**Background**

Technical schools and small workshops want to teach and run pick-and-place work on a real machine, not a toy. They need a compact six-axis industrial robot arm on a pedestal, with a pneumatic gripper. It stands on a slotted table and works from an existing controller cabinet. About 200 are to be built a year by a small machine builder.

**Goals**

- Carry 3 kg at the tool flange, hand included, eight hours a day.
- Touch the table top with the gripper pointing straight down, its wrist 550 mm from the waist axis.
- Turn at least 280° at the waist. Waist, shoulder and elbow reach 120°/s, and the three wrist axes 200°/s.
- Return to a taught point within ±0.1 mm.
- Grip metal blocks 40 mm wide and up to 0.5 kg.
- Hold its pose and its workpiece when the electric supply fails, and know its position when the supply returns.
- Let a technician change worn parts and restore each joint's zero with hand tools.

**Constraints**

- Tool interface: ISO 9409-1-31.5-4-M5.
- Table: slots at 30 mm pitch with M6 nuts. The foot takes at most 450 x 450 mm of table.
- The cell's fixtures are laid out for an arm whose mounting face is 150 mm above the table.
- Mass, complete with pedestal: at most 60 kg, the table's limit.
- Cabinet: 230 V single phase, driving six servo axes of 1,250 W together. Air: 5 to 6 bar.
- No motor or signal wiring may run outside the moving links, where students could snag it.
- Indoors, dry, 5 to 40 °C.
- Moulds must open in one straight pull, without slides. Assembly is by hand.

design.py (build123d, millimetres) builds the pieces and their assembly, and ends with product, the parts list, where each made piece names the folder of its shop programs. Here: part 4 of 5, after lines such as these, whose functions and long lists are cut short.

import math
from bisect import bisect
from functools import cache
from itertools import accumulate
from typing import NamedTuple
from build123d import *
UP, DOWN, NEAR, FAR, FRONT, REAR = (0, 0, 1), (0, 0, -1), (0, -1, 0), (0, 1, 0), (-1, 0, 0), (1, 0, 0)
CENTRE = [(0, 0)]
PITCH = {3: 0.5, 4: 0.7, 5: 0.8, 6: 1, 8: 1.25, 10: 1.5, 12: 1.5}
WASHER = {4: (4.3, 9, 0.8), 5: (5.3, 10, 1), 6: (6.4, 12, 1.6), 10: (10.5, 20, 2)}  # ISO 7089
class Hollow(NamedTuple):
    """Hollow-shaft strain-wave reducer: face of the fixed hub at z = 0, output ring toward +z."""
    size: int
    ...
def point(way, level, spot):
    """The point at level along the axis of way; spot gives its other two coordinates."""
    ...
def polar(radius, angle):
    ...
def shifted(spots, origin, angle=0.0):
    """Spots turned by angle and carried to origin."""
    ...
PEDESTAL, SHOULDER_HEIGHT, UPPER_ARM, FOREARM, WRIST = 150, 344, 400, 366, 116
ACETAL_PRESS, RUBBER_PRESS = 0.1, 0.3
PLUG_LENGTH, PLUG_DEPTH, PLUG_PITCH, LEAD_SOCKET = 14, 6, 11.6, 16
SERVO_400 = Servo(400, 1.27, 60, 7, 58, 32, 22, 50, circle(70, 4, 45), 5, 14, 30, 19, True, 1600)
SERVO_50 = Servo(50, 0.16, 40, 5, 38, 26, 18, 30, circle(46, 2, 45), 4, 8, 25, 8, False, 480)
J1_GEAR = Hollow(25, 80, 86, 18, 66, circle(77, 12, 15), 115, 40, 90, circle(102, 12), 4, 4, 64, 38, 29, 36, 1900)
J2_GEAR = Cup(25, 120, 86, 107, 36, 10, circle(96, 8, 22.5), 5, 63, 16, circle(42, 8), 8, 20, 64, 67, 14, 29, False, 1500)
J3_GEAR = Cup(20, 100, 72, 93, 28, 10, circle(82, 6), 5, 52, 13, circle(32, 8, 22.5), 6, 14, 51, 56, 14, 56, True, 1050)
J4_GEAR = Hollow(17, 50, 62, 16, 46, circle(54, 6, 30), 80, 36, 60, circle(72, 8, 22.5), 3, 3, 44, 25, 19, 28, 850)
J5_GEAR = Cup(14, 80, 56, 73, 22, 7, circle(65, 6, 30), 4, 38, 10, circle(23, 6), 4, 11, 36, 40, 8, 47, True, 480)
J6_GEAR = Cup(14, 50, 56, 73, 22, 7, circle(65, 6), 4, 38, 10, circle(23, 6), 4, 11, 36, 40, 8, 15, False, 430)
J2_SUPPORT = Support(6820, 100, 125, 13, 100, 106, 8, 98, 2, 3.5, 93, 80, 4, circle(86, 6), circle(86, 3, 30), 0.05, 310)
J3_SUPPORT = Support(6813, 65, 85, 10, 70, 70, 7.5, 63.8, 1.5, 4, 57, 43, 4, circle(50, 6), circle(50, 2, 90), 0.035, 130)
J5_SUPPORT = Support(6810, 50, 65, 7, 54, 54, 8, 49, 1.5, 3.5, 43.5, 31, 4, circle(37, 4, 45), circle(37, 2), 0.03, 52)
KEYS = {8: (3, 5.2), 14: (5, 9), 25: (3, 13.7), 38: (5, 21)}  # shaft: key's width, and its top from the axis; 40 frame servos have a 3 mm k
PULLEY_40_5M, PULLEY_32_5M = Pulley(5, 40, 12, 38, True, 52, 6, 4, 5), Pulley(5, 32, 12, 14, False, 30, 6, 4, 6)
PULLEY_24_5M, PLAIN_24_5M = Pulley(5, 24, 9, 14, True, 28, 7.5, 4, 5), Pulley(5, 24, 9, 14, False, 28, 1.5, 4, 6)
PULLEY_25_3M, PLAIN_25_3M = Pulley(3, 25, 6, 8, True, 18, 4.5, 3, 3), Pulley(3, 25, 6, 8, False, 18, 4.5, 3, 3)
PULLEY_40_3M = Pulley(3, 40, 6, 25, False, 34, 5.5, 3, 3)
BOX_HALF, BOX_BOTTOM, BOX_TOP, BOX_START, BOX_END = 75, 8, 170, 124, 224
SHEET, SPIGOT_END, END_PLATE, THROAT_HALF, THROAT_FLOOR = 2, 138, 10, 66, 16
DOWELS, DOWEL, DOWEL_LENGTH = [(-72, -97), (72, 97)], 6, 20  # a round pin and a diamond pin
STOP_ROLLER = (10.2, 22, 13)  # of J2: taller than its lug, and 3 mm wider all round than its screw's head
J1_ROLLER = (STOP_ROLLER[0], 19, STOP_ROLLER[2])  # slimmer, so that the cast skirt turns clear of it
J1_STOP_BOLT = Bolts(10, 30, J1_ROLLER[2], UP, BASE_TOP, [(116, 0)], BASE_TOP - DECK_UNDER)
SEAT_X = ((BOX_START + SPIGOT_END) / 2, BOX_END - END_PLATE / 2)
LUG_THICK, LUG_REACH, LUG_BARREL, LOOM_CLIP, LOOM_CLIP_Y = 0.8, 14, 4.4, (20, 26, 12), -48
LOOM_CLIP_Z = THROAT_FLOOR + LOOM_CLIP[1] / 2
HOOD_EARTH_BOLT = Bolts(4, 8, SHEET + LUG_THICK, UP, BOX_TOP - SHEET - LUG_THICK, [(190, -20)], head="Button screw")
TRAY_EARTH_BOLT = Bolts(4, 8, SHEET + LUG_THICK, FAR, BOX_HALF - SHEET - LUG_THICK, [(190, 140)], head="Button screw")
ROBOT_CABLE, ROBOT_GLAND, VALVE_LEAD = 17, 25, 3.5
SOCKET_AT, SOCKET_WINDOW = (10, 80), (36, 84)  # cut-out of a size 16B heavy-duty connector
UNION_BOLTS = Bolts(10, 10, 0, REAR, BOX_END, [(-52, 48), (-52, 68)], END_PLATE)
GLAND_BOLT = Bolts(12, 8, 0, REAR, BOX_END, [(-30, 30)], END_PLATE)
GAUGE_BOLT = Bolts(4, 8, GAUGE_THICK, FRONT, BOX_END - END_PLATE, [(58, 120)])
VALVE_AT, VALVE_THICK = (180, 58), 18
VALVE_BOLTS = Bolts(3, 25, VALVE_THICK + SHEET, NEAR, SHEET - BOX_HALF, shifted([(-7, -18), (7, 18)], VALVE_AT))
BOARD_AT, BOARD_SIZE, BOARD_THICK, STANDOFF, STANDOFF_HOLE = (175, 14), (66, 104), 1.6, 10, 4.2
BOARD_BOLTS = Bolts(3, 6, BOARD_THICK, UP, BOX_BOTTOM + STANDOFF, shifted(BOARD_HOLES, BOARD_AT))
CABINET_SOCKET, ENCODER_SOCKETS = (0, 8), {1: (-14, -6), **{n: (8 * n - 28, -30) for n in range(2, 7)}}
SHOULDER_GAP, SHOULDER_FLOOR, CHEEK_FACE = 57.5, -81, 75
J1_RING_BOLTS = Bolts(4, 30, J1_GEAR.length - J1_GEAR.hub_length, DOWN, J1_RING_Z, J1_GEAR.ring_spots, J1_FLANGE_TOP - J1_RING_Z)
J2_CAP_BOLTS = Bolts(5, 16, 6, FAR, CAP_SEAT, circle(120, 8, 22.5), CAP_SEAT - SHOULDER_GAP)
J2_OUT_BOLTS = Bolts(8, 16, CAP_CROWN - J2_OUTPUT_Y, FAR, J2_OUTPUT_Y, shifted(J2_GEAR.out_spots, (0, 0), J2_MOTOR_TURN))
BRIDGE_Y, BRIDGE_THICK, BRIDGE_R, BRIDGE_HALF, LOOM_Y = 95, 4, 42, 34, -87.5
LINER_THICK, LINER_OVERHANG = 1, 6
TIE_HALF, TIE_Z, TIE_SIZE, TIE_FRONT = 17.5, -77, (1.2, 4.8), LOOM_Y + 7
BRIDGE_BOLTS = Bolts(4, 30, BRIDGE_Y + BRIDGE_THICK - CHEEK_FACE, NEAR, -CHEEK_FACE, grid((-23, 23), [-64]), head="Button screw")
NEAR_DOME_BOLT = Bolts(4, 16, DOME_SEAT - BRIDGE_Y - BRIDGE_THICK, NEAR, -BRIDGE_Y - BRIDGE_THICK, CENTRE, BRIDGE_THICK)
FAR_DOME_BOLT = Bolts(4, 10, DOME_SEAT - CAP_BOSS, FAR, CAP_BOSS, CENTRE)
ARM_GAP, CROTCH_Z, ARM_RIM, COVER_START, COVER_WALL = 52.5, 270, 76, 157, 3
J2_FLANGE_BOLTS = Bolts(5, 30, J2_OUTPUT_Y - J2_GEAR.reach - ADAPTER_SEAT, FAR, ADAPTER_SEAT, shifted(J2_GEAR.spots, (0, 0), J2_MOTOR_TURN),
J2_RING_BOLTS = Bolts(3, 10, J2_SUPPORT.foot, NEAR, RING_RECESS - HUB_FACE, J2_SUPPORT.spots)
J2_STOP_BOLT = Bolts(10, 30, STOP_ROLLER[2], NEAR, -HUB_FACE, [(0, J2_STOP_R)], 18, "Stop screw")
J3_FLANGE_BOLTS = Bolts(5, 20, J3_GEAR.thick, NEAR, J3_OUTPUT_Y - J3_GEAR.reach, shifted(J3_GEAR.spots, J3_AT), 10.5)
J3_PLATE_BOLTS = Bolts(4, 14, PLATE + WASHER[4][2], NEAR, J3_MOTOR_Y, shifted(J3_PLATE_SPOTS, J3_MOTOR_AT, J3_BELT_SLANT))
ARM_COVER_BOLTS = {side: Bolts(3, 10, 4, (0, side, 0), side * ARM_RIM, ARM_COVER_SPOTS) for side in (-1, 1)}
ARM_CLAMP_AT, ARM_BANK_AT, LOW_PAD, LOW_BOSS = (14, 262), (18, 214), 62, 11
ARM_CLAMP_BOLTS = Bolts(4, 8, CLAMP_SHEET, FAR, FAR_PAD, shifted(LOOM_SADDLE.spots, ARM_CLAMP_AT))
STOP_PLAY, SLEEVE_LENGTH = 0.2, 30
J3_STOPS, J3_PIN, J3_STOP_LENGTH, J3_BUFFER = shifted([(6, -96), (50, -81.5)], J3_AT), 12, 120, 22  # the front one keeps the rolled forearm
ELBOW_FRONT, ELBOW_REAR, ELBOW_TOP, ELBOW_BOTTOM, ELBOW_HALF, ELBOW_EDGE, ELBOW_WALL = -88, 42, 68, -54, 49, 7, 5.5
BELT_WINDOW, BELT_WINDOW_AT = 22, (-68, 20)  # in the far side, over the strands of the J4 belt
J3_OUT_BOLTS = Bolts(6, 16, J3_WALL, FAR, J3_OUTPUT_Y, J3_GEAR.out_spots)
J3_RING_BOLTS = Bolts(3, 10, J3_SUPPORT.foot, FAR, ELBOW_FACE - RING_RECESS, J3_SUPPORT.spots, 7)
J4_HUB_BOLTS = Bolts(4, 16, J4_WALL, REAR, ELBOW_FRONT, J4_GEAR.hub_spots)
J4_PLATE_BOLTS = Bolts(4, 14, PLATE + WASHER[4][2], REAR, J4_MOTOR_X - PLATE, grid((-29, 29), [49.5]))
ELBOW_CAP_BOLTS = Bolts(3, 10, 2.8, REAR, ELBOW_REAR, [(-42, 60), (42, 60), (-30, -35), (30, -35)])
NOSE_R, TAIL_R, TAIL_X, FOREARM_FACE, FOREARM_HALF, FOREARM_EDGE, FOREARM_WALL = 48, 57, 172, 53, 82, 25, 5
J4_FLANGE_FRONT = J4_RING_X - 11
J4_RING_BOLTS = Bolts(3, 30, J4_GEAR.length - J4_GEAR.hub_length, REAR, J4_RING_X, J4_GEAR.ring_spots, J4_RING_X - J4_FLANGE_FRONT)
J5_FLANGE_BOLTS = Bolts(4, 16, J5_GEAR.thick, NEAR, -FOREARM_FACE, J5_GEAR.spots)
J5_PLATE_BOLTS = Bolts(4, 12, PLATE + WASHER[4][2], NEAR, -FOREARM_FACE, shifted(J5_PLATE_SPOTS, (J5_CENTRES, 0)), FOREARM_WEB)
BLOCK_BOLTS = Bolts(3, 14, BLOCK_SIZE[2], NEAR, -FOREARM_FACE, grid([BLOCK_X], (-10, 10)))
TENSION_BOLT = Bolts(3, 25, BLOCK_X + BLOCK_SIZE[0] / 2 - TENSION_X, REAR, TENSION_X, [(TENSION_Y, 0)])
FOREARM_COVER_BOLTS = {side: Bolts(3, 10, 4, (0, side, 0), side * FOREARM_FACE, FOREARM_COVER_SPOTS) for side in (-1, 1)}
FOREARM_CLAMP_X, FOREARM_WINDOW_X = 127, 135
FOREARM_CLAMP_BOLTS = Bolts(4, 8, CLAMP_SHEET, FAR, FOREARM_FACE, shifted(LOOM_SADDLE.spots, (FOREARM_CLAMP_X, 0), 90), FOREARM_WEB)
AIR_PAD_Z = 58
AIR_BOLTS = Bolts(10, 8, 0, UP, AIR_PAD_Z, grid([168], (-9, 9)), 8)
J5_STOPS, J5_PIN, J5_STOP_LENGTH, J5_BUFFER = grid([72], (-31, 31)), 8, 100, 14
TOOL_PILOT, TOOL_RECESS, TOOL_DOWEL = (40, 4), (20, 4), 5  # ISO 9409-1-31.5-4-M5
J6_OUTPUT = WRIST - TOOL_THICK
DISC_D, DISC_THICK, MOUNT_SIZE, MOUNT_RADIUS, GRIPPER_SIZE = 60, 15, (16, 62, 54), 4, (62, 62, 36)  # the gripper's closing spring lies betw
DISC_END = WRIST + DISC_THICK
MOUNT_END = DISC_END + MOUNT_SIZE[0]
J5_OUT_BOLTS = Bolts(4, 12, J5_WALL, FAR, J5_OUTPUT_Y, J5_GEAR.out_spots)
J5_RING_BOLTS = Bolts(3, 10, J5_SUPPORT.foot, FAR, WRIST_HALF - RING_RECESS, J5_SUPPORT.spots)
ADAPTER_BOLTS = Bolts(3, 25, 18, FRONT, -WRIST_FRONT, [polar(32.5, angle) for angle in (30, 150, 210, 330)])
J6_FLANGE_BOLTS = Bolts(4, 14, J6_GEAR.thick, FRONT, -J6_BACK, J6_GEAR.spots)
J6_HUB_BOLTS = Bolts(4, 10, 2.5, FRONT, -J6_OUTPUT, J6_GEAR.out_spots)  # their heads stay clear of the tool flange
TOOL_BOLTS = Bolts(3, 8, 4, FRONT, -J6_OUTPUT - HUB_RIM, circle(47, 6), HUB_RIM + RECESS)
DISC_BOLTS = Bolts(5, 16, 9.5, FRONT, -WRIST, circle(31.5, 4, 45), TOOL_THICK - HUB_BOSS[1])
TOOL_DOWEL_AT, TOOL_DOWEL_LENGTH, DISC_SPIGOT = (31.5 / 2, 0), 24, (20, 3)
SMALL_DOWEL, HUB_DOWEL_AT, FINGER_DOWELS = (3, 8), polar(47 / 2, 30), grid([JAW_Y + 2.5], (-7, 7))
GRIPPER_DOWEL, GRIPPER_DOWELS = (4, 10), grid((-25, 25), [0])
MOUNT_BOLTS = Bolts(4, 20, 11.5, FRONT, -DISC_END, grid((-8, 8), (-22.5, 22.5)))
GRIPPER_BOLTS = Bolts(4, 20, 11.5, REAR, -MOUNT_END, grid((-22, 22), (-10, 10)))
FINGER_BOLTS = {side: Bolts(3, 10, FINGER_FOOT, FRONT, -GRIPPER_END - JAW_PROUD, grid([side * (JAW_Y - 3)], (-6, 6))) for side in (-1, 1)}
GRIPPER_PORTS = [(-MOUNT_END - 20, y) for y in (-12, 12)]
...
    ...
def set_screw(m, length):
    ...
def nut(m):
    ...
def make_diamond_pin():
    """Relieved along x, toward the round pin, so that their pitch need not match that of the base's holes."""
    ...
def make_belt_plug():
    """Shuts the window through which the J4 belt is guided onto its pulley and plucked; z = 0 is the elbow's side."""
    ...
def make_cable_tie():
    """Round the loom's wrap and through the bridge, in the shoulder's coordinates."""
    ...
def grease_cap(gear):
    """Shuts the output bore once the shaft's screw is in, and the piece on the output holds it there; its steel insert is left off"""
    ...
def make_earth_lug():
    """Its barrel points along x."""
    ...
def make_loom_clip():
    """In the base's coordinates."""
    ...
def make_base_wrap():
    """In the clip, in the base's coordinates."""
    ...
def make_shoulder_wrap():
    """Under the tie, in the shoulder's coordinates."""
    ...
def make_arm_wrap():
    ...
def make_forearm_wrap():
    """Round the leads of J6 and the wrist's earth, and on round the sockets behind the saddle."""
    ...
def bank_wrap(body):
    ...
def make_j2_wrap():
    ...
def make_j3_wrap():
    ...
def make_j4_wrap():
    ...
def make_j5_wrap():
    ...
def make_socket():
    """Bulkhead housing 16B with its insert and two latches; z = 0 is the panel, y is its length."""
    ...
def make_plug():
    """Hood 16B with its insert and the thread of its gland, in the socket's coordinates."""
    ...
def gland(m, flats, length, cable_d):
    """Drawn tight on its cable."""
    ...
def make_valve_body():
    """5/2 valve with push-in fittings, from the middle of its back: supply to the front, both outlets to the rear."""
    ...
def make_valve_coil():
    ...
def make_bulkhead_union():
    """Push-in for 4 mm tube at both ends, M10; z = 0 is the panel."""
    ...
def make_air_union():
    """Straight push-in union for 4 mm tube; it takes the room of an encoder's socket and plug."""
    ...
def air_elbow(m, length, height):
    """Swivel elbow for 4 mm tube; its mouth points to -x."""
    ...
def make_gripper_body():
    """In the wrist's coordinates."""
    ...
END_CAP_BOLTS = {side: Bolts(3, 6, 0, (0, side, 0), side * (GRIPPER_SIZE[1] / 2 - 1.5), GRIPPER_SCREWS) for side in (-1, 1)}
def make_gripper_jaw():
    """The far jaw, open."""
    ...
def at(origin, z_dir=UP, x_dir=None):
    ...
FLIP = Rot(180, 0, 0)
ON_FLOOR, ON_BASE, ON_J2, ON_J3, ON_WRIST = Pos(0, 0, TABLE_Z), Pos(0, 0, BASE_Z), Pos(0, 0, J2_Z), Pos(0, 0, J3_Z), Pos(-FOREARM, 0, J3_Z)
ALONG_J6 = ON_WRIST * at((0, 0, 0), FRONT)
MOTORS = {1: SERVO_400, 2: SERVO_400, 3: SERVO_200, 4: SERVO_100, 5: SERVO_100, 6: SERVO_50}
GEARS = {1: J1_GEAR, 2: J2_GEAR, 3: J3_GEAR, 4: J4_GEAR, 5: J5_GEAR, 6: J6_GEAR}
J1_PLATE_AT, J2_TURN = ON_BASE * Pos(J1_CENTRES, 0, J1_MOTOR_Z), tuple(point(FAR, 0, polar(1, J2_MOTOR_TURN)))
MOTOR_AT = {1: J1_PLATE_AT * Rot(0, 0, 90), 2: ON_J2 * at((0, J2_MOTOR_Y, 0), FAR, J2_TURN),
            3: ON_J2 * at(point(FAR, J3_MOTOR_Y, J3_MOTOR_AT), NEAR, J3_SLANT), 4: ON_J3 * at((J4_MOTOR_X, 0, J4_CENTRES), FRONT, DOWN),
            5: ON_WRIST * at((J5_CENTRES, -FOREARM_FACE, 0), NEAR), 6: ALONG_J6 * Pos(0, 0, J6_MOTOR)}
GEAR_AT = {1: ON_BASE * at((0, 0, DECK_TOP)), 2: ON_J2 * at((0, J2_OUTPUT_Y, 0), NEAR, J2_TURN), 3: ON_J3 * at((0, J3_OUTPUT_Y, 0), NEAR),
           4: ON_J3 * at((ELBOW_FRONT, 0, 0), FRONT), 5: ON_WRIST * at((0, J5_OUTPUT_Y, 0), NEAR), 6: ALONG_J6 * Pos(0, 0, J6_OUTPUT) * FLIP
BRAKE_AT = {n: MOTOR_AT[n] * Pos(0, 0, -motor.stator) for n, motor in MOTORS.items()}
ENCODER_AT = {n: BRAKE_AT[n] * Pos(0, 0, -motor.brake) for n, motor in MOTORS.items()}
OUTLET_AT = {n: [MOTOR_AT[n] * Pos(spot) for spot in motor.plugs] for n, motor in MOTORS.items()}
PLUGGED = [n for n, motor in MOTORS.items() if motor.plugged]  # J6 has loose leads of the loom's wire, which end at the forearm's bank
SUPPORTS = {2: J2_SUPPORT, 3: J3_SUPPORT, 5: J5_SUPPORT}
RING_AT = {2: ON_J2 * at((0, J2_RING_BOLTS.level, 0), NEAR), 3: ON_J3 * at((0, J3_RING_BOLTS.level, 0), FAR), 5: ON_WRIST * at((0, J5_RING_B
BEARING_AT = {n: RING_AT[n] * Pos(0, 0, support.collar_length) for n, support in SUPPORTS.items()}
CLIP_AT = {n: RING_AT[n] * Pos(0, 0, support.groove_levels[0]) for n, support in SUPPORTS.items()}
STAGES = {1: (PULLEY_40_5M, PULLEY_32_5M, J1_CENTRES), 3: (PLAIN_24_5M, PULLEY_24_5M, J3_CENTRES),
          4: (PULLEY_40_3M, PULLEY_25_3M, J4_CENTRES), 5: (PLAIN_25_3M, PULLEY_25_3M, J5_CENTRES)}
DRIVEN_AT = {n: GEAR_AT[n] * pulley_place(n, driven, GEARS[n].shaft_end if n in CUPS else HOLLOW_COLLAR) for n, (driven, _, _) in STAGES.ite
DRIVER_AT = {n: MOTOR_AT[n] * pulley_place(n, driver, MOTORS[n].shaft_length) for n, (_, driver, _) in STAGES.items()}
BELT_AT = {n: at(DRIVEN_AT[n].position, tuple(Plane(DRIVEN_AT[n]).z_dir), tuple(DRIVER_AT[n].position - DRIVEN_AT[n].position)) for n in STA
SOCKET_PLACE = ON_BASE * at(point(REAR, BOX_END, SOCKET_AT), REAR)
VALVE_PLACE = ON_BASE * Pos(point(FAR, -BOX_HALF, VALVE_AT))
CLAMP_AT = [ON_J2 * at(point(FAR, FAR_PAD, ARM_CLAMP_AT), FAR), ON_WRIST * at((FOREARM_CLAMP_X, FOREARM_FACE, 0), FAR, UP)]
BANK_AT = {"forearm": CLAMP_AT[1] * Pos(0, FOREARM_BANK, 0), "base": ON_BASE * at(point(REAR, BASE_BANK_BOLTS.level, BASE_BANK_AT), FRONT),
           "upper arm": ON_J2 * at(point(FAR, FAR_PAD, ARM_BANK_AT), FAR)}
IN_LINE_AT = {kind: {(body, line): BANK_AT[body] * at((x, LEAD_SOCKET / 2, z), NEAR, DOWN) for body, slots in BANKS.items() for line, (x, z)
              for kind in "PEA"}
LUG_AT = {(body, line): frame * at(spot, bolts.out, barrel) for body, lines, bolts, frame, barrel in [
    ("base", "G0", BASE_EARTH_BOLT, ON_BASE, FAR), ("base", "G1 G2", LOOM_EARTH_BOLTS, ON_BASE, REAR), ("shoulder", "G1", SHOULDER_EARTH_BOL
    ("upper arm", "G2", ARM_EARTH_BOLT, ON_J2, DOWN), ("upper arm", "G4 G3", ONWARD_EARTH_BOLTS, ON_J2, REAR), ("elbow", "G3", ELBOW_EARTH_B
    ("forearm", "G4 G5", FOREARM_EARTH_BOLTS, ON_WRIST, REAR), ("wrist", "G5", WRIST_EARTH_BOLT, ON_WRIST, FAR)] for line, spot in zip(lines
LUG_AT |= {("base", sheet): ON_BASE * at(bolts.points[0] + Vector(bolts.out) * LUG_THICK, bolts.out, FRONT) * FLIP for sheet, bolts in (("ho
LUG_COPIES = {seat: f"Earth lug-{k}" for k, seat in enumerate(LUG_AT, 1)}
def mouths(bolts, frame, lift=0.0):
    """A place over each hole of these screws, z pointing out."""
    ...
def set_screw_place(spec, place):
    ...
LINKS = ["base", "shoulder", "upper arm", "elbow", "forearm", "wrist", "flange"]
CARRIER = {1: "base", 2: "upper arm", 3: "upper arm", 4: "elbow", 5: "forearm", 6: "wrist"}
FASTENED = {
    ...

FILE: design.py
    "J1 ring": (J1_RING_BOLTS, ON_J2, "shoulder"), "J2 cap": (J2_CAP_BOLTS, ON_J2, "shoulder"), "J2 output": (J2_OUT_BOLTS, ON_J2, "shoulder"),
    "bridge": (BRIDGE_BOLTS, ON_J2, "shoulder"), "near dome": (NEAR_DOME_BOLT, ON_J2, "shoulder"), "far dome": (FAR_DOME_BOLT, ON_J2, "shoulder"),
    "J2 flange": (J2_FLANGE_BOLTS, ON_J2, "upper arm"), "J2 ring": (J2_RING_BOLTS, ON_J2, "upper arm"), "J2 stop": (J2_STOP_BOLT, ON_J2, "upper arm"),
    "J3 flange": (J3_FLANGE_BOLTS, ON_J2, "upper arm"), "J3 plate": (J3_PLATE_BOLTS, ON_J2, "upper arm"), "arm clamp": (ARM_CLAMP_BOLTS, ON_J2, "upper arm"),
    "near arm cover": (ARM_COVER_BOLTS[-1], ON_J2, "upper arm"), "far arm cover": (ARM_COVER_BOLTS[1], ON_J2, "upper arm"),
    "J3 output": (J3_OUT_BOLTS, ON_J3, "elbow"), "J3 ring": (J3_RING_BOLTS, ON_J3, "elbow"), "J4 hub": (J4_HUB_BOLTS, ON_J3, "elbow"),
    "J4 plate": (J4_PLATE_BOLTS, ON_J3, "elbow"), "elbow cap": (ELBOW_CAP_BOLTS, ON_J3, "elbow"),
    "J4 ring": (J4_RING_BOLTS, ON_WRIST, "forearm"), "J5 flange": (J5_FLANGE_BOLTS, ON_WRIST, "forearm"), "J5 plate": (J5_PLATE_BOLTS, ON_WRIST, "forearm"),
    "block": (BLOCK_BOLTS, ON_WRIST, "forearm"), "tension": (TENSION_BOLT, ON_WRIST, "forearm"), "forearm clamp": (FOREARM_CLAMP_BOLTS, ON_WRIST, "forearm"),
    "near forearm cover": (FOREARM_COVER_BOLTS[-1], ON_WRIST, "forearm"), "far forearm cover": (FOREARM_COVER_BOLTS[1], ON_WRIST, "forearm"),
    "J5 output": (J5_OUT_BOLTS, ON_WRIST, "wrist"), "J5 ring": (J5_RING_BOLTS, ON_WRIST, "wrist"), "nose": (ADAPTER_BOLTS, ON_WRIST, "wrist"),
    "J6 flange": (J6_FLANGE_BOLTS, ON_WRIST, "wrist"), "J6 hub": (J6_HUB_BOLTS, ON_WRIST, "flange"),
    "tool flange": (TOOL_BOLTS, ON_WRIST, "flange"), "disc": (DISC_BOLTS, ON_WRIST, "flange"),
    "mount": (MOUNT_BOLTS, ON_WRIST, "flange"), "gripper": (GRIPPER_BOLTS, ON_WRIST, "flange"),
    "near end cap": (END_CAP_BOLTS[-1], ON_WRIST, "flange"), "far end cap": (END_CAP_BOLTS[1], ON_WRIST, "flange"),
    "far finger": (FINGER_BOLTS[1], ON_WRIST, "far jaw"), "near finger": (FINGER_BOLTS[-1], ON_WRIST, "near jaw"),
    **{f"J{n} motor": (motor_bolts(motor, 0), MOTOR_AT[n], CARRIER[n]) for n, motor in MOTORS.items()},
    **{f"J{n} sleeve": (support.sleeve_bolts, RING_AT[n], LINKS[n]) for n, support in SUPPORTS.items()},
    **{f"J{n} shaft": (shaft_bolt(MOTORS[n]), MOTOR_AT[n], f"J{n} input") for n in (2, 6)},
}
SCREW_PLACES, SCREW_COPIES = {}, {}
for _name, (_bolts, _frame, _) in FASTENED.items():
    _places = SCREW_PLACES.setdefault((_bolts.head, _bolts.m, _bolts.length), [])
    SCREW_COPIES[_name] = [f"{_bolts.head} M{_bolts.m}x{_bolts.length}-{len(_places) + k + 1}" for k in range(len(_bolts.spots))]
    _places += mouths(_bolts, _frame, _bolts.grip)


def screws(m, length, head="Screw"):
    return [place * screw(head, m, length) for place in SCREW_PLACES[head, m, length]]


def washers(*sets):
    """Under the heads of these sets of screws, which are of one size."""
    size = WASHER[FASTENED[sets[0]][0].m]
    washer = tube(*size)
    return [place * washer for bolts, frame, _ in map(FASTENED.get, sets) for place in mouths(bolts, frame, bolts.grip - size[2])]


# The ways of the cables

FRAMES = {"base": ON_BASE, "shoulder": ON_J2, "upper arm": ON_J2, "elbow": ON_J3, "forearm": ON_WRIST, "wrist": ON_WRIST, "flange": ON_WRIST}
WAIST_LOOM_Z, HUB_LOOM_Y, ARM_LOOM_Y, J3_LOOM_Y, WINDOW_LOOM_X, J5_LOOM_Y = -101, -32, 72, 82, 182, 68
J2_BOW, J3_LOOP, J5_LOOP = 12, 38, 28
HUB_ORDER = "P6 P3 A0 P4 G2 E3 A1 E5 E6 E4 P5".split()  # in which the lines leave the hub's wall, one over the other
INSERT_X = BOX_END - 22


def on(body, *corners, radius=0):
    """Corners of a way, in the frame of the body that carries them, and the radius of their bends."""
    return [(body, (FRAMES[body] * Pos(corner)).position, radius) for corner in corners]


def bend(d):
    return 3 * d + 0.5


def run(corners, d):
    """Stations (body, point, heading) along straight runs, with bends of at least three diameters between them."""
    spots = [spot for _, spot, _ in corners]
    stations = [(*corners[0][:2], (spots[1] - spots[0]).normalized())]
    for k, (body, corner, radius) in enumerate(corners[1:], 1):
        into = (corner - spots[k - 1]).normalized()
        out = (spots[k + 1] - corner).normalized() if k + 1 < len(spots) else into
        turn = math.acos(min(into.dot(out), 1))
        leg = max(max(bend(d), radius) * math.tan(turn / 2), 4) * (turn > 0.001)
        for spot, heading in ((corner - into * leg, into), (corner + out * leg, out)):
            if (spot - stations[-1][1]).length < 0.5:
                stations.pop()
            stations.append((body, spot, heading))
    return stations


def beside(middle, offset):
    """The way of a line that keeps its place in a bundle; offset is that place at the start of the bundle's middle line."""
    ways = [(b[1] - a[1]).normalized() for a, b in zip(middle, middle[1:])]
    corners = []
    for (body, spot, radius), into, out in zip(middle, [ways[0], *ways], [*ways, ways[-1]]):
        lag = offset.dot(out) / (1 + into.dot(out))
        corners.append((body, spot + offset - into * lag, radius))
        offset = offset - (into + out) * lag
    return corners


def marks(body, *pairs):
    """Stations from pairs of point and heading."""
    return [(*on(body, spot)[0][:2], Vector(heading).normalized()) for spot, heading in pairs]


# Each joint has a free span between two grips, which is laid untwisted at the middle of the joint's range. None twists by much over 800 degrees a metre,
# which shears a wire of 1.4 mm as little as 180 degrees a metre does a cable of 6 mm

def through_j1(line):
    """From the clip, loosely across the barrel and up the sleeve."""
    entry = SEAT_X[0] + 24 - ROUND[line][1]
    middle = (on("base", *[(x, LOOM_CLIP_Y, LOOM_CLIP_Z) for x in (entry, SEAT_X[0], -LOOM_CLIP_Y)]) + on("base", (0, 0, LOOM_CLIP_Z), radius=2 * FLEX_BEND)
              + on("shoulder", (0, 0, WAIST_LOOM_Z), (0, -32, WAIST_LOOM_Z), radius=FLEX_BEND))
    return beside(middle, point(REAR, 0, ROUND[line]))


def up_the_cheek(line):
    x, layer = LAYERS[line]
    return on("shoulder", (x, LOOM_Y + 20, WAIST_LOOM_Z + layer), (x, LOOM_Y + layer, WAIST_LOOM_Z + layer), (x, LOOM_Y + layer, TIE_Z))


def through_j2(line):
    """Up the cheek to the tie, then slack across the axis to the top of the sleeve: each line bows aside as the arm swings."""
    (x, layer), (row_x, row_z) = LAYERS[line], ROW[line]
    y, free = LOOM_Y + layer, TIE_Z + 17
    slack = (x + row_x) / 2 + math.copysign(J2_BOW, x) + x / 2, y, (free + row_z) / 2
    return (up_the_cheek(line) + on("shoulder", (x, y, free), slack, radius=2 * FLEX_BEND)
            + on("upper arm", (row_x, y, row_z), (row_x, J2_RING_BOLTS.level - sum(J2_FLOOR) / 2, row_z), radius=J2_RING_BOLTS.level - J2_FLOOR[1] - y))


def up_the_arm(line):
    """From the base's clip to the top of the hub."""
    x, z = ROW[line]
    y = HUB_LOOM_Y + LAYERS[line][1]
    return through_j1(line) + through_j2(line) + on("upper arm", (x, y, z), (x, y, 66 + 6 * HUB_ORDER.index(line)))


def through_j3(line):
    """From the saddle in a loop toward the back, which swings over as the elbow turns, and into the sleeve."""
    x, z = shifted([(LANE / 2, 0)], ARM_CLAMP_AT)[0]
    loop = [(0, J3_LOOM_Y, UPPER_ARM), (J3_LOOP, J3_LOOM_Y, UPPER_ARM - 18), (J3_LOOP, J3_LOOM_Y, UPPER_ARM - 65), (x, ARM_LOOM_Y, z + 22)]
    middle = on("elbow", (0, J3_RING_BOLTS.level + sum(J3_FLOOR) / 2, 0)) + on("upper arm", *loop, radius=FLEX_BEND) + on("upper arm", (x, ARM_LOOM_Y, z), (x, ARM_LOOM_Y, z - 10))
    return beside(middle, point(FAR, 0, J3_BUNDLE[line]))[::-1]


def through_j4(line):
    """From the sleeve of J3 to the nose of that of J4."""
    x, z = J4_BUNDLE[line]
    return on("elbow", (x, -x, z), radius=1.5 * FLEX_BEND) + on("forearm", (J4_FLANGE_FRONT - J4_NOSE + MOUTH_DEPTH / 2, -x, z))


def through_j5(line):
    """From the sleeve in a loop over the outside of the cheek, and back to the saddle."""
    (x, lane), (z, height) = J5_BUNDLE[line], FOREARM_LEADS[line]
    high, y = J5_LOOM_Y - x, FOREARM_FACE + height
    loop = [(x, high, lane), (J5_LOOP + x, high, J5_LOOP + lane), (62, J5_LOOM_Y, J5_LOOP + lane), (FOREARM_CLAMP_X - 30, y, z), (FOREARM_CLAMP_X, y, z)]
    return on("wrist", (x, J5_RING_BOLTS.level + sum(J5_FLOOR) / 2, lane)) + on("forearm", *loop, radius=FLEX_BEND)


def end_at(body, place, spot):
    return tuple((FRAMES[body].inverse() * place * Pos(spot)).position)


def motor_end(line):
    """The back of its plug, or where it leaves the motor of J6."""
    n = int(line[1])
    return end_at(CARRIER[n], OUTLET_AT[n]["PE".index(line[0])], (0, 0, -PLUG_LENGTH * (n in PLUGGED)))


def bank_end(body, line, reach):
    """The back of its in-line socket lies at LEAD_SOCKET, and that of the plug at -PLUG_LENGTH."""
    return end_at(body, IN_LINE_AT[line[0]][body, line], (0, 0, reach))


def lug_mouth(body, line):
    return end_at(body, LUG_AT[body, line], (LUG_REACH, 0, LUG_BARREL / 2 + 0.2))


def from_insert(y, z, out=19):
    """From the back of the connector; y and z count from its middle."""
    return on("base", *[(x, SOCKET_AT[0] + y, SOCKET_AT[1] + z) for x in (INSERT_X, INSERT_X - out)])


def from_board(socket, height):
    x, y = shifted([socket], BOARD_AT)[0]
    return on("base", (x, y, BOARD_BOLTS.level + BOARD_THICK + 6), (x, y, height))


def j1_line(line):
    (x, y, z), r = motor_end(line), bend(LINE_D["P"]) + 5
    start = from_insert(12, 22) + on("base", (x + 2 * r, y, 80), (x + 2 * r, y, z - r)) if line == "P1" else from_board(ENCODER_SOCKETS[1], 60) + on("base", (120, 54, 60), (120, 54, z - r))
    return start + on("base", (x, y, z - r), (x, y, z))


def pigtail(line):
    """From the connector over the top to the base's bank."""
    k, (x, y, z) = list(BANKS["base"]).index(line), bank_end("base", line, LEAD_SOCKET)
    out, top = 36 - 5 * k, z + (20, 14)[k % 2]
    return from_insert(-12, 8 + 5 * k, out) + on("base", (INSERT_X - out, SOCKET_AT[0] - 12, top), (x, y, top), (x, y, z))


def lower_line(line):
    """Through J1 and J2: from the rear box to the motors of J2 and J3, and to the upper arm's bank."""
    kind, n, r = line[0], int(line[1]), bend(LINE_D[line[0]])
    if kind == "P":
        start = on("base", *[bank_end("base", line, -PLUG_LENGTH - more) for more in (0, 30 - BANKS["base"][line][1])])
    elif kind == "E":
        start = from_board(ENCODER_SOCKETS[n], 42)
    else:
        start = on("base", *[point(REAR, x, UNION_BOLTS.spots[n]) for x in (BOX_END - END_PLATE - 8, BOX_END - 32)])
    if n == 2:
        return start + through_j1(line) + through_j2(line)[:-1] + on("upper arm", motor_end(line))
    if n == 3:
        x, y, z = motor_end(line)
        level = y + r + 8 * (kind == "E")
        return start + up_the_arm(line) + on("upper arm", (x, level, 180), (x, level, z), (x, y, z))
    x, y, z = bank_end("upper arm", line, -PLUG_LENGTH)
    under = z - r - 0.4 * BANKS["upper arm"][line][1]
    return start + up_the_arm(line) + on("upper arm", (x, ARM_GAP - 12, under), (x, y, under), (x, y, z))


def upper_line(line):
    """Through J3 and J4: from the upper arm's bank to the motors of J4 and J5, to the forearm's bank and to the air elbows."""
    n, r, (side, level) = int(line[1]), bend(LINE_D[line[0]]), J3_BUNDLE[line]
    start = on("upper arm", *[bank_end("upper arm", line, LEAD_SOCKET + more) for more in (0, 6)]) + through_j3(line)
    if n == 4:
        x, y, z = motor_end(line)
        return start + on("elbow", (side, y + 20, level), (x + r, y, z - 2 * r - 2), (x + r, y, z), (x, y, z))
    start += through_j4(line)
    if n == 5:
        x, y, z = motor_end(line)
        return start + on("forearm", (x + 2 * r, -side, level), (x + 2 * r, y + r, z), (x, y + r, z), (x, y, z))
    if n == 6:
        x, y, z = bank_end("forearm", line, -PLUG_LENGTH)
        return start + on("forearm", (WINDOW_LOOM_X, -side, level), (WINDOW_LOOM_X, y, z), (x, y, z))
    x, y = AIR_BOLTS.spots[n]
    return start + on("forearm", (WINDOW_LOOM_X, -side, level), (x, y, 32), (x, y, AIR_PAD_Z - AIR_BOLTS.length))


def j6_lead(line):
    x, y, z = motor_end(line)
    return on("wrist", (x, y, z), (J5_BUNDLE[line][0], y, z)) + through_j5(line) + on("forearm", bank_end("forearm", line, LEAD_SOCKET))


def box_earth(line):
    """Base, hood and tray have a wire each from the connector's earth terminals."""
    x, y, z = lug_mouth("base", line)
    if line == "G0":
        return from_insert(-4, 33) + on("base", (x, y + 12, 100), (x, y + 12, z), (x, y, z))
    return from_insert({"hood": 4, "tray": 12}[line], 33, 40) + on("base", (x - 14, y, z), (x, y, z))


def link_earth(n):
    """From a lug on an inner link to the lug of the link after joint n."""
    line, r = f"G{n}", bend(LINE_D["G"])
    inner = next(body for body, other in LUG_AT if other == line)
    (x0, y0, z0), (x, y, z) = lug_mouth(inner, line), lug_mouth(LINKS[n], line)
    if n == 1:
        lane, layer = LAYERS[line]
        way = on(inner, (x0 + r + 3, y0, z0)) + through_j1(line) + up_the_cheek(line) + on("shoulder", (lane, LOOM_Y + layer, z + r), (x, y, z + r))
    elif n == 2:
        way = on(inner, (x0 + r + 8, y0, z0)) + up_the_arm(line) + on("upper arm", (x, ARM_GAP - 8, 180), (x, ARM_GAP - 8, z - 2 * r), (x, y, z - r))
    elif n == 5:
        lane, height = FOREARM_LEADS[line]
        back = FOREARM_CLAMP_X + FOREARM_BANK + 2 * r
        way = on(inner, (x0 + r, y0, z0), (back, J5_LOOM_Y, z0), (back, FOREARM_FACE + height, lane)) + through_j5(line)[::-1] + on("wrist", (J5_BUNDLE[line][0], y + r, z), (x, y + r, z))
    else:
        side, level = J3_BUNDLE[line]
        way = on(inner, (x0 + r + 1, y0, z0)) + through_j3(line)
        if n == 3:
            way += on("elbow", (side, 28, level), (x, y, level))
        else:
            way += through_j4(line) + on("forearm", (WINDOW_LOOM_X + 2, -side, level), (WINDOW_LOOM_X - 8, 0, -24), (WINDOW_LOOM_X - 8, y + 6, -24), (x + 12, y, z))
    return on(inner, (x0, y0, z0)) + way + on(LINKS[n], (x, y, z))


# The twin coiled hose lies on the forearm and the wrist: its middle line, as x and z from the wrist centre
COIL_LINE, COIL_R, COIL_TURNS = [(134, 70), (92, 67), (0, 59), (-55, 53), (-86, 51), (-132, 45)], 12, 21
ELBOW_HEIGHTS = 9, 13

def coil(k):
    side, steps = 2 * k - 1, 4 * COIL_TURNS
    (x0, _), (x1, _) = COIL_LINE[0], COIL_LINE[-1]
    stations = marks("forearm", ((AIR_BOLTS.spots[k][0] - 13, AIR_BOLTS.spots[k][1], AIR_PAD_Z + ELBOW_HEIGHTS[0]), FRONT))
    for step in range(1, steps):
        x = x0 + (x1 - x0) * step / steps
        (xa, za), (xb, zb) = next(pair for pair in zip(COIL_LINE, COIL_LINE[1:]) if pair[1][0] <= x)
        y, z = polar(side * COIL_R, 90 * step)
        body = "forearm" if x > 0 else "wrist" if x > -J6_OUTPUT else "flange"
        stations += marks(body, ((x, y, za + (zb - za) * (x - xa) / (xb - xa) + z), ((x1 - x0) / steps / (math.pi / 2), -z, y)))
    x, y = GRIPPER_PORTS[k]
    return stations + marks("flange", ((x + 13, y, GRIPPER_SIZE[2] / 2 + ELBOW_HEIGHTS[1]), FRONT))


def valve_tube(k):
    y, z = UNION_BOLTS.spots[k]
    return on("base", (VALVE_AT[0] + 29, -BOX_HALF - 9, z), (260, -BOX_HALF - 9, z), (260, y, z), (BOX_END + 17, y, z))


def cable(d, finish, stations):
    return {"d": d, "finish": finish, "through": [[body, [round(v, 2) for v in spot], [round(v, 3) for v in heading]] for body, spot, heading in stations]}


def laid(d, finish, corners):
    return cable(d, finish, run(corners, d))


# Steps of assembly

def put(names, way=None, travel=60, **more):
    step = {"put": [names] if isinstance(names, str) else list(names), **more}
    return {**step, "from": list(way), "travel": travel} if way else step


def fasten(*sets, travel=0):
    """A step for each set of screws, from the side of their heads."""
    return [put(SCREW_COPIES[name], [round(v, 6) for v in Plane(mouths(*FASTENED[name][:2])[0]).z_dir], travel or FASTENED[name][0].length + 20) for name in sets]


def group(name, *steps):
    return {"group": name, "steps": list(steps)}


def copies(name, first, last=None):
    return [f"{name}-{k}" for k in (range(first, last + 1) if last else range(1, first + 1))]


def motor_copy(n, part):
    return f"Motor {MOTORS[n].watts} W {part}-{2 if n in (2, 5) else 1}"


def motor_parts(n):
    return [motor_copy(n, part) for part in ("stator", "rotor", "brake", "encoder")]


def gear_parts(n):
    return [f"J{n} {part}-1" for part in ("circular spline", "flexspline", "wave generator")]


def bearing_parts(n):
    return [f"J{n} bearing {part} ring-1" for part in ("inner", "outer")]


PULLEY_COPIES = {1: ("Pulley 40-5M-1", "Pulley 32-5M-1"), 3: ("Plain pulley 24-5M-1", "Pulley 24-5M-1"),
                 4: ("Pulley 40-3M-1", "Pulley 25-3M-1"), 5: ("Plain pulley 25-3M-1", "Pulley 25-3M-2")}
SET_SCREW_COPIES = {1: ("Set screw M4x5-1", "Set screw M4x6-1"), 3: ("Set screw M4x6-2", "Set screw M4x5-2"),
                    4: ("Set screw M3x3-1", "Set screw M3x3-2"), 5: ("Set screw M3x3-3", "Set screw M3x3-4")}
KEY_COPIES = {1: "Key 5x14-1", 2: "Key 5x14-2", 6: "Key 3x12-1"}


def plugs(n):
    return [f"Motor plug-{n}", f"Encoder plug-{n}"]


def in_line(body):
    """Socket and plug of each electric line in that bank."""
    return [(f"{name} socket-{k}", f"{name} plug-{len(PLUGGED) + k}") for kind, name in (("P", "Motor"), ("E", "Encoder"))
            for k, (bank, _) in enumerate(IN_LINE_AT[kind], 1) if bank == body]


def bank_half(body, k):
    return [pair[k] for pair in in_line(body)]


def lugs(body, lines):
    return [LUG_COPIES[body, line] for line in lines.split()]


def axis_of(place, name="z_dir", sign=1):
    return [round(sign * v, 6) for v in getattr(Plane(place), name)]


def fit_pulley(n, k, way):
    return [put(PULLEY_COPIES[n][k], way, 30), put(SET_SCREW_COPIES[n][k], axis_of((DRIVEN_AT, DRIVER_AT)[k][n], "x_dir"), 30)]


def motor_group(n, seat, *more):
    """A motor, screwed to its plate or adapter. A shaft goes through its seal greased, with tape over the empty keyway."""
    rest = [put(KEY_COPIES[n], axis_of(MOTOR_AT[n], "x_dir"), 20)] if n in KEY_COPIES else []
    rest += fit_pulley(n, 1, axis_of(MOTOR_AT[n])) if n in STAGES else []
    return group(f"J{n} drive", put(seat), *more, put(motor_parts(n), axis_of(MOTOR_AT[n], sign=-1)), *fasten(f"J{n} motor", travel=100), *rest)


def fit_support(n):
    way = axis_of(RING_AT[n])
    return [put(f"J{n} ring-1", way), *fasten(f"J{n} ring"), put(bearing_parts(n), way), put(f"J{n} circlip-1", way, 30)]


def female(m, spots, start, end, way=UP):
    """Tapped holes of a bought piece."""
    return [{"male": False, "d": m, "pitch": PITCH[m], "from": list(point(way, start, spot)), "to": list(point(way, end, spot))} for spot in spots]


def male(m, length):
    return [{"male": True, "d": m, "pitch": PITCH[m], "from": [0, 0, 0], "to": [0, 0, -length]}]


def made(name, material, finish):
    return {name: {"folder": name.lower().replace(" ", "_").replace("-", "_"), "material": material, "finish": finish}}


def bought(name, what, material, finish, grams, **more):
    return {name: {"bought": what, "material": material, "finish": finish, "grams": round(grams, 1), **more}}


def motor_pieces(motor):
    name = f"Motor {motor.watts} W"
    what = f"AC servo motor {motor.watts} W 230 V, {motor.torque} N m, 3000 rpm, {motor.frame} frame, with 24 V brake and 17-bit multi-turn absolute encoder"
    bolt = shaft_bolt(motor)
    return {**bought(f"{name} stator", what, "steel", "dark grey paint", 0.48 * motor.grams),
            **bought(f"{name} rotor", what, "steel", "steel", 0.22 * motor.grams, threads=female(bolt.m, CENTRE, bolt.level, bolt.level - bolt.depth)),
            **bought(f"{name} brake", what, "steel", "aluminium", 0.24 * motor.grams), **bought(f"{name} encoder", what, "PBT-GF30", "#b3261e plastic", 0.06 * motor.grams)}


def gear_pieces(n):
    gear = GEARS[n]
    hollow = isinstance(gear, Hollow)
    kind = "hollow shaft, sealed" if hollow else "input shaft, sealed" if gear.belted else "keyed bore"
    what = f"strain wave reducer, size {gear.size}, {gear.ratio}:1, {kind}, with crossed-roller bearing"
    circular = {"threads": female(4, gear.hub_spots, 0, 13)} if hollow else {}
    flexible = {} if hollow else {"threads": female(gear.out_m, gear.out_spots, 0, gear.bearing)}
    return {**bought(f"J{n} circular spline", what, "steel", "blackened steel", (0.35 if hollow else 0.55) * gear.grams, **circular),
            **bought(f"J{n} flexspline", what, "steel", "steel", (0.45 if hollow else 0.3) * gear.grams, **flexible),
            **bought(f"J{n} wave generator", what, "steel", "steel", (0.2 if hollow else 0.15) * gear.grams)}


def support_pieces(n):
    support = SUPPORTS[n]
    what = f"sealed ball bearing {support.code}-2RS C3, {support.bore} x {support.outside} x {support.width}"
    return {**bought(f"J{n} bearing inner ring", what, "steel", "steel", 0.45 * support.grams), **bought(f"J{n} bearing outer ring", what, "steel", "steel", 0.55 * support.grams),
            **bought(f"J{n} circlip", f"shaft snap ring SW {support.bore} x {support.clip}", "spring steel", "blackened steel", 0.04 * support.bore * support.clip ** 2, flexible=True)}


def belt_name(n):
    driven, driver, span = STAGES[n]
    teeth = round(2 * span / driven.pitch + (driven.teeth + driver.teeth) / 2 + driven.pitch * (driven.teeth - driver.teeth) ** 2 / (4 * math.pi ** 2 * span))
    return f"toothed belt HTD {teeth * driven.pitch}-{driven.pitch}M-{driven.belt}"


def pulley_piece(name, spec):
    what = f"aluminium HTD pulley {spec.teeth}-{spec.pitch}M-{spec.belt}, {'two flanges' if spec.flanged else 'plain'}, bored {spec.bore} H7, with keyway and set screw hole"
    cubic_cm = math.pi / 4000 * ((spec.tip ** 2 - spec.bore ** 2) * 2 * spec.half + (spec.hub ** 2 - spec.bore ** 2) * spec.hub_length)
    thread = female(spec.set_m, [(0, spec.set_level)], spec.hub / 2 if spec.set_level else spec.tip / 2, KEYS[spec.bore][1] + 0.2, REAR)
    return bought(name, what, "aluminium 6061-T6", "aluminium", 2.7 * cubic_cm, threads=thread)


def overall_ratio(n):
    return GEARS[n].ratio * (STAGES[n][0].teeth / STAGES[n][1].teeth if n in STAGES else 1)


if __name__ == "__main__":
    stators, rotors, brakes, encoders = ({n: make(motor) for n, motor in MOTORS.items()} for make in (servo_stator, servo_rotor, servo_brake, servo_encoder))
    power_plug, encoder_plug, pulley_25, clamp = lead_plug(0), lead_plug(1), pulley(PULLEY_25_3M), make_cable_clamp()
    power_socket, encoder_socket, air_union, socket_clamp = lead_socket(0), lead_socket(1), make_air_union(), make_socket_clamp()
    forearm_cover, jaw, finger = make_forearm_cover(), make_gripper_jaw(), make_finger()
    union, lug, small_dowel = make_bulkhead_union(), make_earth_lug(), dowel(*SMALL_DOWEL)
    pin_at = lambda frame, spot, length: frame * at(point(FAR, -length / 2, spot), FAR)

    assembly = Compound(children=[
        ON_FLOOR * make_floor_plate(),  # Floor plate-1
        ON_FLOOR * make_column(),  # Column-1
        ON_BASE * make_top_plate(),  # Top plate-1
        ON_BASE * Pos(*DOWELS[0], -DOWEL_LENGTH / 2) * dowel(DOWEL, DOWEL_LENGTH),  # Base dowel-1
        ON_BASE * at((*DOWELS[1], -DOWEL_LENGTH / 2), UP, (*DOWELS[0], 0)) * make_diamond_pin(),  # Diamond pin-1
        *washers("J3 plate", "J4 plate", "J5 plate"),  # Washer M4
        *washers("J1 plate"),  # Washer M5
        *washers("table"),  # Washer M6
        *washers("foot"),  # Washer M10
        ON_BASE * make_base(),  # Base-1
        ON_BASE * make_box_hood(),  # Box hood-1
        ON_BASE * make_box_tray(),  # Box tray-1
        ON_BASE * make_connector_plate(),  # Connector plate-1
        ON_BASE * at(GAUGE_BOLT.points[0], FRONT, UP) * Pos(-Vector(GAUGE_HOLE)) * make_j6_zero_gauge(),  # J6 zero gauge-1
        *[place * tube(3, STANDOFF_HOLE, STANDOFF) for place in mouths(BOARD_BOLTS, ON_BASE, -STANDOFF)],  # Standoff
        ON_BASE * Pos(*BOARD_AT, BOARD_BOLTS.level) * make_battery_board(),  # Battery board-1
        SOCKET_PLACE * make_socket(),  # Robot socket-1
        SOCKET_PLACE * make_plug(),  # Robot plug-1
        SOCKET_PLACE * Pos(0, 0, 120) * gland(ROBOT_GLAND, 34, 28, ROBOT_CABLE),  # Plug gland-1
        *[place * gland(12, 15, 22, VALVE_LEAD) for place in mouths(GLAND_BOLT, ON_BASE)],  # Valve lead gland
        *[place * union for place in mouths(UNION_BOLTS, ON_BASE)],  # Bulkhead union
        VALVE_PLACE * make_valve_body(),  # Valve body-1
        VALVE_PLACE * make_valve_coil(),  # Valve coil-1
        *[place * FLIP * nut(3) for place in mouths(VALVE_BOLTS, ON_BASE)],  # Nut M3
        *[mouths(bolts, ON_BASE)[0] * FLIP * nut(4) for bolts in (HOOD_EARTH_BOLT, TRAY_EARTH_BOLT)],  # Nut M4
        ON_BASE * make_tension_bar(),  # Tension bar-1
        *[place * tube(*J1_ROLLER) for place in mouths(J1_STOP_BOLT, ON_BASE)],  # J1 stop roller
        *[place * lug for place in LUG_AT.values()],  # Earth lug
        ON_BASE * make_loom_clip(),  # Loom clip-1
        ON_BASE * make_base_wrap(),  # Base loom wrap-1
        ON_J2 * make_shoulder(),  # Shoulder-1
        ON_J2 * make_near_dome(),  # Near dome-1
        ON_J2 * make_far_dome(),  # Far dome-1
        ON_J2 * at((0, -BRIDGE_Y, 0), NEAR) * make_bridge(),  # Bridge-1
        ON_J2 * at((0, LINER_THICK - BRIDGE_Y, 0), NEAR) * make_bridge_liner(),  # Bridge liner-1
        ON_J2 * make_shoulder_wrap(),  # Shoulder loom wrap-1
        *[place * tube(4.3, 8, BRIDGE_Y - CHEEK_FACE) for place in mouths(BRIDGE_BOLTS, ON_J2)],  # Spacer
        ON_J2 * make_cable_tie(),  # Cable tie-1
        ON_J2 * at((0, 0, 0), FAR) * make_j2_output_cap(),  # J2 output cap-1
        ON_J2 * make_upper_arm(),  # Upper arm-1
        ON_J2 * make_near_arm_cover(),  # Near arm cover-1
        ON_J2 * make_far_arm_cover(),  # Far arm cover-1
        *[place * tube(*STOP_ROLLER) for place in mouths(J2_STOP_BOLT, ON_J2)],  # J2 stop roller
        ON_J3 * make_elbow(),  # Elbow-1
        ON_J3 * make_elbow_cap(),  # Elbow cap-1
        ON_J3 * at(point(FAR, ELBOW_HALF, BELT_WINDOW_AT), FAR) * make_belt_plug(),  # Belt plug-1
        ON_WRIST * make_forearm(),  # Forearm-1
        ON_WRIST * forearm_cover,  # Forearm cover-1
        ON_WRIST * FLIP * forearm_cover,  # Forearm cover-2
        ON_WRIST * make_tension_block(),  # Tension block-1
        *[place * air_elbow(AIR_BOLTS.m, AIR_BOLTS.length, ELBOW_HEIGHTS[0]) for place in mouths(AIR_BOLTS, ON_WRIST)],  # Bulkhead elbow
        ON_WRIST * make_wrist_body(),  # Wrist body-1
        ALONG_J6 * make_j6_hub(),  # J6 hub-1
        ALONG_J6 * make_tool_flange(),  # Tool flange-1
        ALONG_J6 * Pos(*TOOL_DOWEL_AT, (WRIST + DISC_END - TOOL_DOWEL_LENGTH) / 2) * dowel(TOOL_DOWEL, TOOL_DOWEL_LENGTH),  # Tool dowel-1
        ALONG_J6 * Pos(*HUB_DOWEL_AT, FLANGE_BACK - SMALL_DOWEL[1] / 2) * small_dowel,  # Small dowel-1
        *[ON_WRIST * at((FINGER_ROOT - SMALL_DOWEL[1] / 2, side * y, z), REAR) * small_dowel for side in (1, -1) for y, z in FINGER_DOWELS],  # Small dowel
        *[ON_WRIST * at(point(REAR, -MOUNT_END - GRIPPER_DOWEL[1] / 2, spot), REAR) * dowel(*GRIPPER_DOWEL) for spot in GRIPPER_DOWELS],  # Gripper dowel
        ALONG_J6 * make_adapter_disc(),  # Adapter disc-1
        ON_WRIST * make_gripper_mount(),  # Gripper mount-1
        ON_WRIST * make_gripper_body(),  # Gripper body-1
        ON_WRIST * jaw,  # Gripper jaw-1
        ON_WRIST * FLIP * jaw,  # Gripper jaw-2
        ON_WRIST * finger,  # Finger-1
        ON_WRIST * FLIP * finger,  # Finger-2
        *[ON_WRIST * at((*spot, GRIPPER_SIZE[2] / 2), UP, FRONT) * air_elbow(5, 4, ELBOW_HEIGHTS[1]) for spot in GRIPPER_PORTS],  # Speed controller
        *[place * clamp for place in CLAMP_AT],  # Cable clamp
        CLAMP_AT[0] * make_arm_wrap(),  # Arm loom wrap-1
        CLAMP_AT[1] * make_forearm_wrap(),  # Forearm loom wrap-1
        ON_J2 * make_socket_plate(),  # Socket plate-1
        *[BANK_AT[body] * socket_clamp for body in ("base", "upper arm")],  # Socket clamp
        BANK_AT["base"] * bank_wrap("base"),  # Base socket wrap-1
        BANK_AT["upper arm"] * bank_wrap("upper arm"),  # Arm socket wrap-1
        *[pin_at(ON_J2, spot, J3_STOP_LENGTH) * dowel(J3_PIN, J3_STOP_LENGTH) for spot in J3_STOPS],  # J3 stop pin
        *[pin_at(ON_WRIST, spot, J5_STOP_LENGTH) * dowel(J5_PIN, J5_STOP_LENGTH) for spot in J5_STOPS],  # J5 stop pin
        *[pin_at(ON_J2, spot, SLEEVE_LENGTH) * tube(J3_PIN - RUBBER_PRESS, J3_BUFFER, SLEEVE_LENGTH) for spot in J3_STOPS],  # J3 stop sleeve
        *[pin_at(ON_WRIST, spot, SLEEVE_LENGTH) * tube(J5_PIN - RUBBER_PRESS, J5_BUFFER, SLEEVE_LENGTH) for spot in J5_STOPS],  # Stop sleeve
        *[MOTOR_AT[n] * stators[n] for n in (1, 2)],  # Motor 400 W stator
        *[MOTOR_AT[n] * rotors[n] for n in (1, 2)],  # Motor 400 W rotor
        *[BRAKE_AT[n] * brakes[n] for n in (1, 2)],  # Motor 400 W brake
        *[ENCODER_AT[n] * encoders[n] for n in (1, 2)],  # Motor 400 W encoder
        MOTOR_AT[3] * stators[3],  # Motor 200 W stator-1
        MOTOR_AT[3] * rotors[3],  # Motor 200 W rotor-1
        BRAKE_AT[3] * brakes[3],  # Motor 200 W brake-1
        ENCODER_AT[3] * encoders[3],  # Motor 200 W encoder-1
        *[MOTOR_AT[n] * stators[n] for n in (4, 5)],  # Motor 100 W stator
        *[MOTOR_AT[n] * rotors[n] for n in (4, 5)],  # Motor 100 W rotor
        *[BRAKE_AT[n] * brakes[n] for n in (4, 5)],  # Motor 100 W brake
        *[ENCODER_AT[n] * encoders[n] for n in (4, 5)],  # Motor 100 W encoder
        MOTOR_AT[6] * stators[6],  # Motor 50 W stator-1
        MOTOR_AT[6] * rotors[6],  # Motor 50 W rotor-1
        BRAKE_AT[6] * brakes[6],  # Motor 50 W brake-1
        ENCODER_AT[6] * encoders[6],  # Motor 50 W encoder-1
        *[MOTOR_AT[n] * shaft_key(SERVO_400) for n in (1, 2)],  # Key 5x14
        MOTOR_AT[6] * shaft_key(SERVO_50),  # Key 3x12-1
        *[place * power_plug for place in (*(OUTLET_AT[n][0] for n in PLUGGED), *IN_LINE_AT["P"].values())],  # Motor plug
        *[place * encoder_plug for place in (*(OUTLET_AT[n][1] for n in PLUGGED), *IN_LINE_AT["E"].values())],  # Encoder plug
        *[place * power_socket for place in IN_LINE_AT["P"].values()],  # Motor socket
        *[place * encoder_socket for place in IN_LINE_AT["E"].values()],  # Encoder socket
        *[place * air_union for place in IN_LINE_AT["A"].values()],  # Air union
        GEAR_AT[1] * hollow_hub(J1_GEAR),  # J1 circular spline-1
        GEAR_AT[1] * hollow_ring(J1_GEAR),  # J1 flexspline-1
        GEAR_AT[1] * hollow_wave_generator(J1_GEAR),  # J1 wave generator-1
        GEAR_AT[2] * cup_housing(J2_GEAR),  # J2 circular spline-1
        GEAR_AT[2] * cup_flexspline(J2_GEAR),  # J2 flexspline-1
        GEAR_AT[2] * cup_wave_generator(J2_GEAR),  # J2 wave generator-1
        GEAR_AT[3] * cup_housing(J3_GEAR),  # J3 circular spline-1
        GEAR_AT[3] * cup_flexspline(J3_GEAR),  # J3 flexspline-1
        GEAR_AT[3] * cup_wave_generator(J3_GEAR),  # J3 wave generator-1
        GEAR_AT[4] * hollow_hub(J4_GEAR),  # J4 circular spline-1
        GEAR_AT[4] * hollow_ring(J4_GEAR),  # J4 flexspline-1
        GEAR_AT[4] * hollow_wave_generator(J4_GEAR),  # J4 wave generator-1
        GEAR_AT[5] * cup_housing(J5_GEAR),  # J5 circular spline-1
        GEAR_AT[5] * cup_flexspline(J5_GEAR),  # J5 flexspline-1
        GEAR_AT[5] * cup_wave_generator(J5_GEAR),  # J5 wave generator-1
        GEAR_AT[6] * cup_housing(J6_GEAR),  # J6 circular spline-1
        GEAR_AT[6] * cup_flexspline(J6_GEAR),  # J6 flexspline-1
        GEAR_AT[6] * cup_wave_generator(J6_GEAR),  # J6 wave generator-1
        GEAR_AT[2] * grease_cap(J2_GEAR),  # J2 grease cap-1
        GEAR_AT[3] * grease_cap(J3_GEAR),  # J3 grease cap-1
        GEAR_AT[5] * grease_cap(J5_GEAR),  # J5 grease cap-1
        GEAR_AT[6] * grease_cap(J6_GEAR),  # J6 grease cap-1
        GEAR_AT[1] * make_j1_sleeve(),  # J1 sleeve-1
        GEAR_AT[4] * make_j4_sleeve(),  # J4 sleeve-1
        RING_AT[2] * make_j2_sleeve(),  # J2 sleeve-1
        RING_AT[3] * make_j3_sleeve(),  # J3 sleeve-1
        RING_AT[5] * make_j5_sleeve(),  # J5 sleeve-1
        RING_AT[2] * make_j2_wrap(),  # J2 loom wrap-1
        RING_AT[3] * make_j3_wrap(),  # J3 loom wrap-1
        GEAR_AT[4] * make_j4_wrap(),  # J4 loom wrap-1
        RING_AT[5] * make_j5_wrap(),  # J5 loom wrap-1
        J1_PLATE_AT * make_j1_motor_plate(),  # J1 motor plate-1
        MOTOR_AT[2] * make_j2_motor_adapter(),  # J2 motor adapter-1
        MOTOR_AT[3] * make_j3_motor_plate(),  # J3 motor plate-1
        MOTOR_AT[4] * make_j4_motor_plate(),  # J4 motor plate-1
        MOTOR_AT[5] * make_j5_motor_plate(),  # J5 motor plate-1
        MOTOR_AT[6] * make_j6_adapter(),  # J6 adapter-1
        MOTOR_AT[2] * Pos(0, 0, 3) * shaft_seal(*J2_SEAL),  # J2 shaft seal-1
        MOTOR_AT[6] * Pos(0, 0, 3) * shaft_seal(*J6_SEAL),  # J6 shaft seal-1
        MOTOR_AT[2] * Pos(0, 0, J2_ADAPTER_END - GROOVE_DEPTH / 2) * o_ring(J2_O_RING),  # J2 O ring-1
        MOTOR_AT[6] * Pos(0, 0, J6_ADAPTER_END - GROOVE_DEPTH / 2) * o_ring(J6_O_RING),  # J6 O ring-1
        MOTOR_AT[6] * Pos(0, 0, NOSE_GROOVE[1] + 1) * o_ring(NOSE_O_RING),  # Nose O ring-1
        RING_AT[2] * make_j2_ring(),  # J2 ring-1
        RING_AT[3] * make_j3_ring(),  # J3 ring-1
        RING_AT[5] * make_j5_ring(),  # J5 ring-1
        BEARING_AT[2] * bearing_ring(J2_SUPPORT, False),  # J2 bearing inner ring-1
        BEARING_AT[2] * bearing_ring(J2_SUPPORT, True),  # J2 bearing outer ring-1
        BEARING_AT[3] * bearing_ring(J3_SUPPORT, False),  # J3 bearing inner ring-1
        BEARING_AT[3] * bearing_ring(J3_SUPPORT, True),  # J3 bearing outer ring-1
        BEARING_AT[5] * bearing_ring(J5_SUPPORT, False),  # J5 bearing inner ring-1
        BEARING_AT[5] * bearing_ring(J5_SUPPORT, True),  # J5 bearing outer ring-1
        CLIP_AT[2] * circlip(J2_SUPPORT),  # J2 circlip-1
        CLIP_AT[3] * circlip(J3_SUPPORT),  # J3 circlip-1
        CLIP_AT[5] * circlip(J5_SUPPORT),  # J5 circlip-1
        DRIVEN_AT[1] * pulley(PULLEY_40_5M),  # Pulley 40-5M-1
        DRIVER_AT[1] * pulley(PULLEY_32_5M),  # Pulley 32-5M-1
        DRIVEN_AT[3] * pulley(PLAIN_24_5M),  # Plain pulley 24-5M-1
        DRIVER_AT[3] * pulley(PULLEY_24_5M),  # Pulley 24-5M-1
        DRIVEN_AT[4] * pulley(PULLEY_40_3M),  # Pulley 40-3M-1
        DRIVEN_AT[5] * pulley(PLAIN_25_3M),  # Plain pulley 25-3M-1
        *[DRIVER_AT[n] * pulley_25 for n in (4, 5)],  # Pulley 25-3M

        *[set_screw_place(*seat) * set_screw(4, 5) for seat in ((PULLEY_40_5M, DRIVEN_AT[1]), (PULLEY_24_5M, DRIVER_AT[3]))],  # Set screw M4x5
        *[set_screw_place(*seat) * set_screw(4, 6) for seat in ((PULLEY_32_5M, DRIVER_AT[1]), (PLAIN_24_5M, DRIVEN_AT[3]))],  # Set screw M4x6
        *[set_screw_place(*seat) * set_screw(3, 3) for n in (4, 5) for seat in zip(STAGES[n], (DRIVEN_AT[n], DRIVER_AT[n]))],  # Set screw M3x3
        BELT_AT[1] * belt(*STAGES[1]),  # J1 belt-1
        BELT_AT[3] * belt(*STAGES[3]),  # J3 belt-1
        BELT_AT[4] * belt(*STAGES[4]),  # J4 belt-1
        BELT_AT[5] * belt(*STAGES[5]),  # J5 belt-1
        *screws(3, 6),  # Screw M3x6
        *screws(3, 8),  # Screw M3x8
        *screws(3, 10),  # Screw M3x10
        *screws(3, 14),  # Screw M3x14
        *screws(3, 25),  # Screw M3x25
        *screws(3, 30),  # Screw M3x30
        *screws(4, 6),  # Screw M4x6
        *screws(4, 8),  # Screw M4x8
        *screws(4, 10),  # Screw M4x10
        *screws(4, 12),  # Screw M4x12
        *screws(4, 14),  # Screw M4x14
        *screws(4, 16),  # Screw M4x16
        *screws(4, 20),  # Screw M4x20
        *screws(4, 30),  # Screw M4x30
        *screws(5, 10),  # Screw M5x10
        *screws(5, 12),  # Screw M5x12
        *screws(5, 16),  # Screw M5x16
        *screws(5, 20),  # Screw M5x20
        *screws(5, 30),  # Screw M5x30
        *screws(6, 16),  # Screw M6x16
        *screws(6, 20),  # Screw M6x20
        *screws(8, 16),  # Screw M8x16
        *screws(10, 30),  # Screw M10x30
        *screws(4, 8, "Button screw"),  # Button screw M4x8
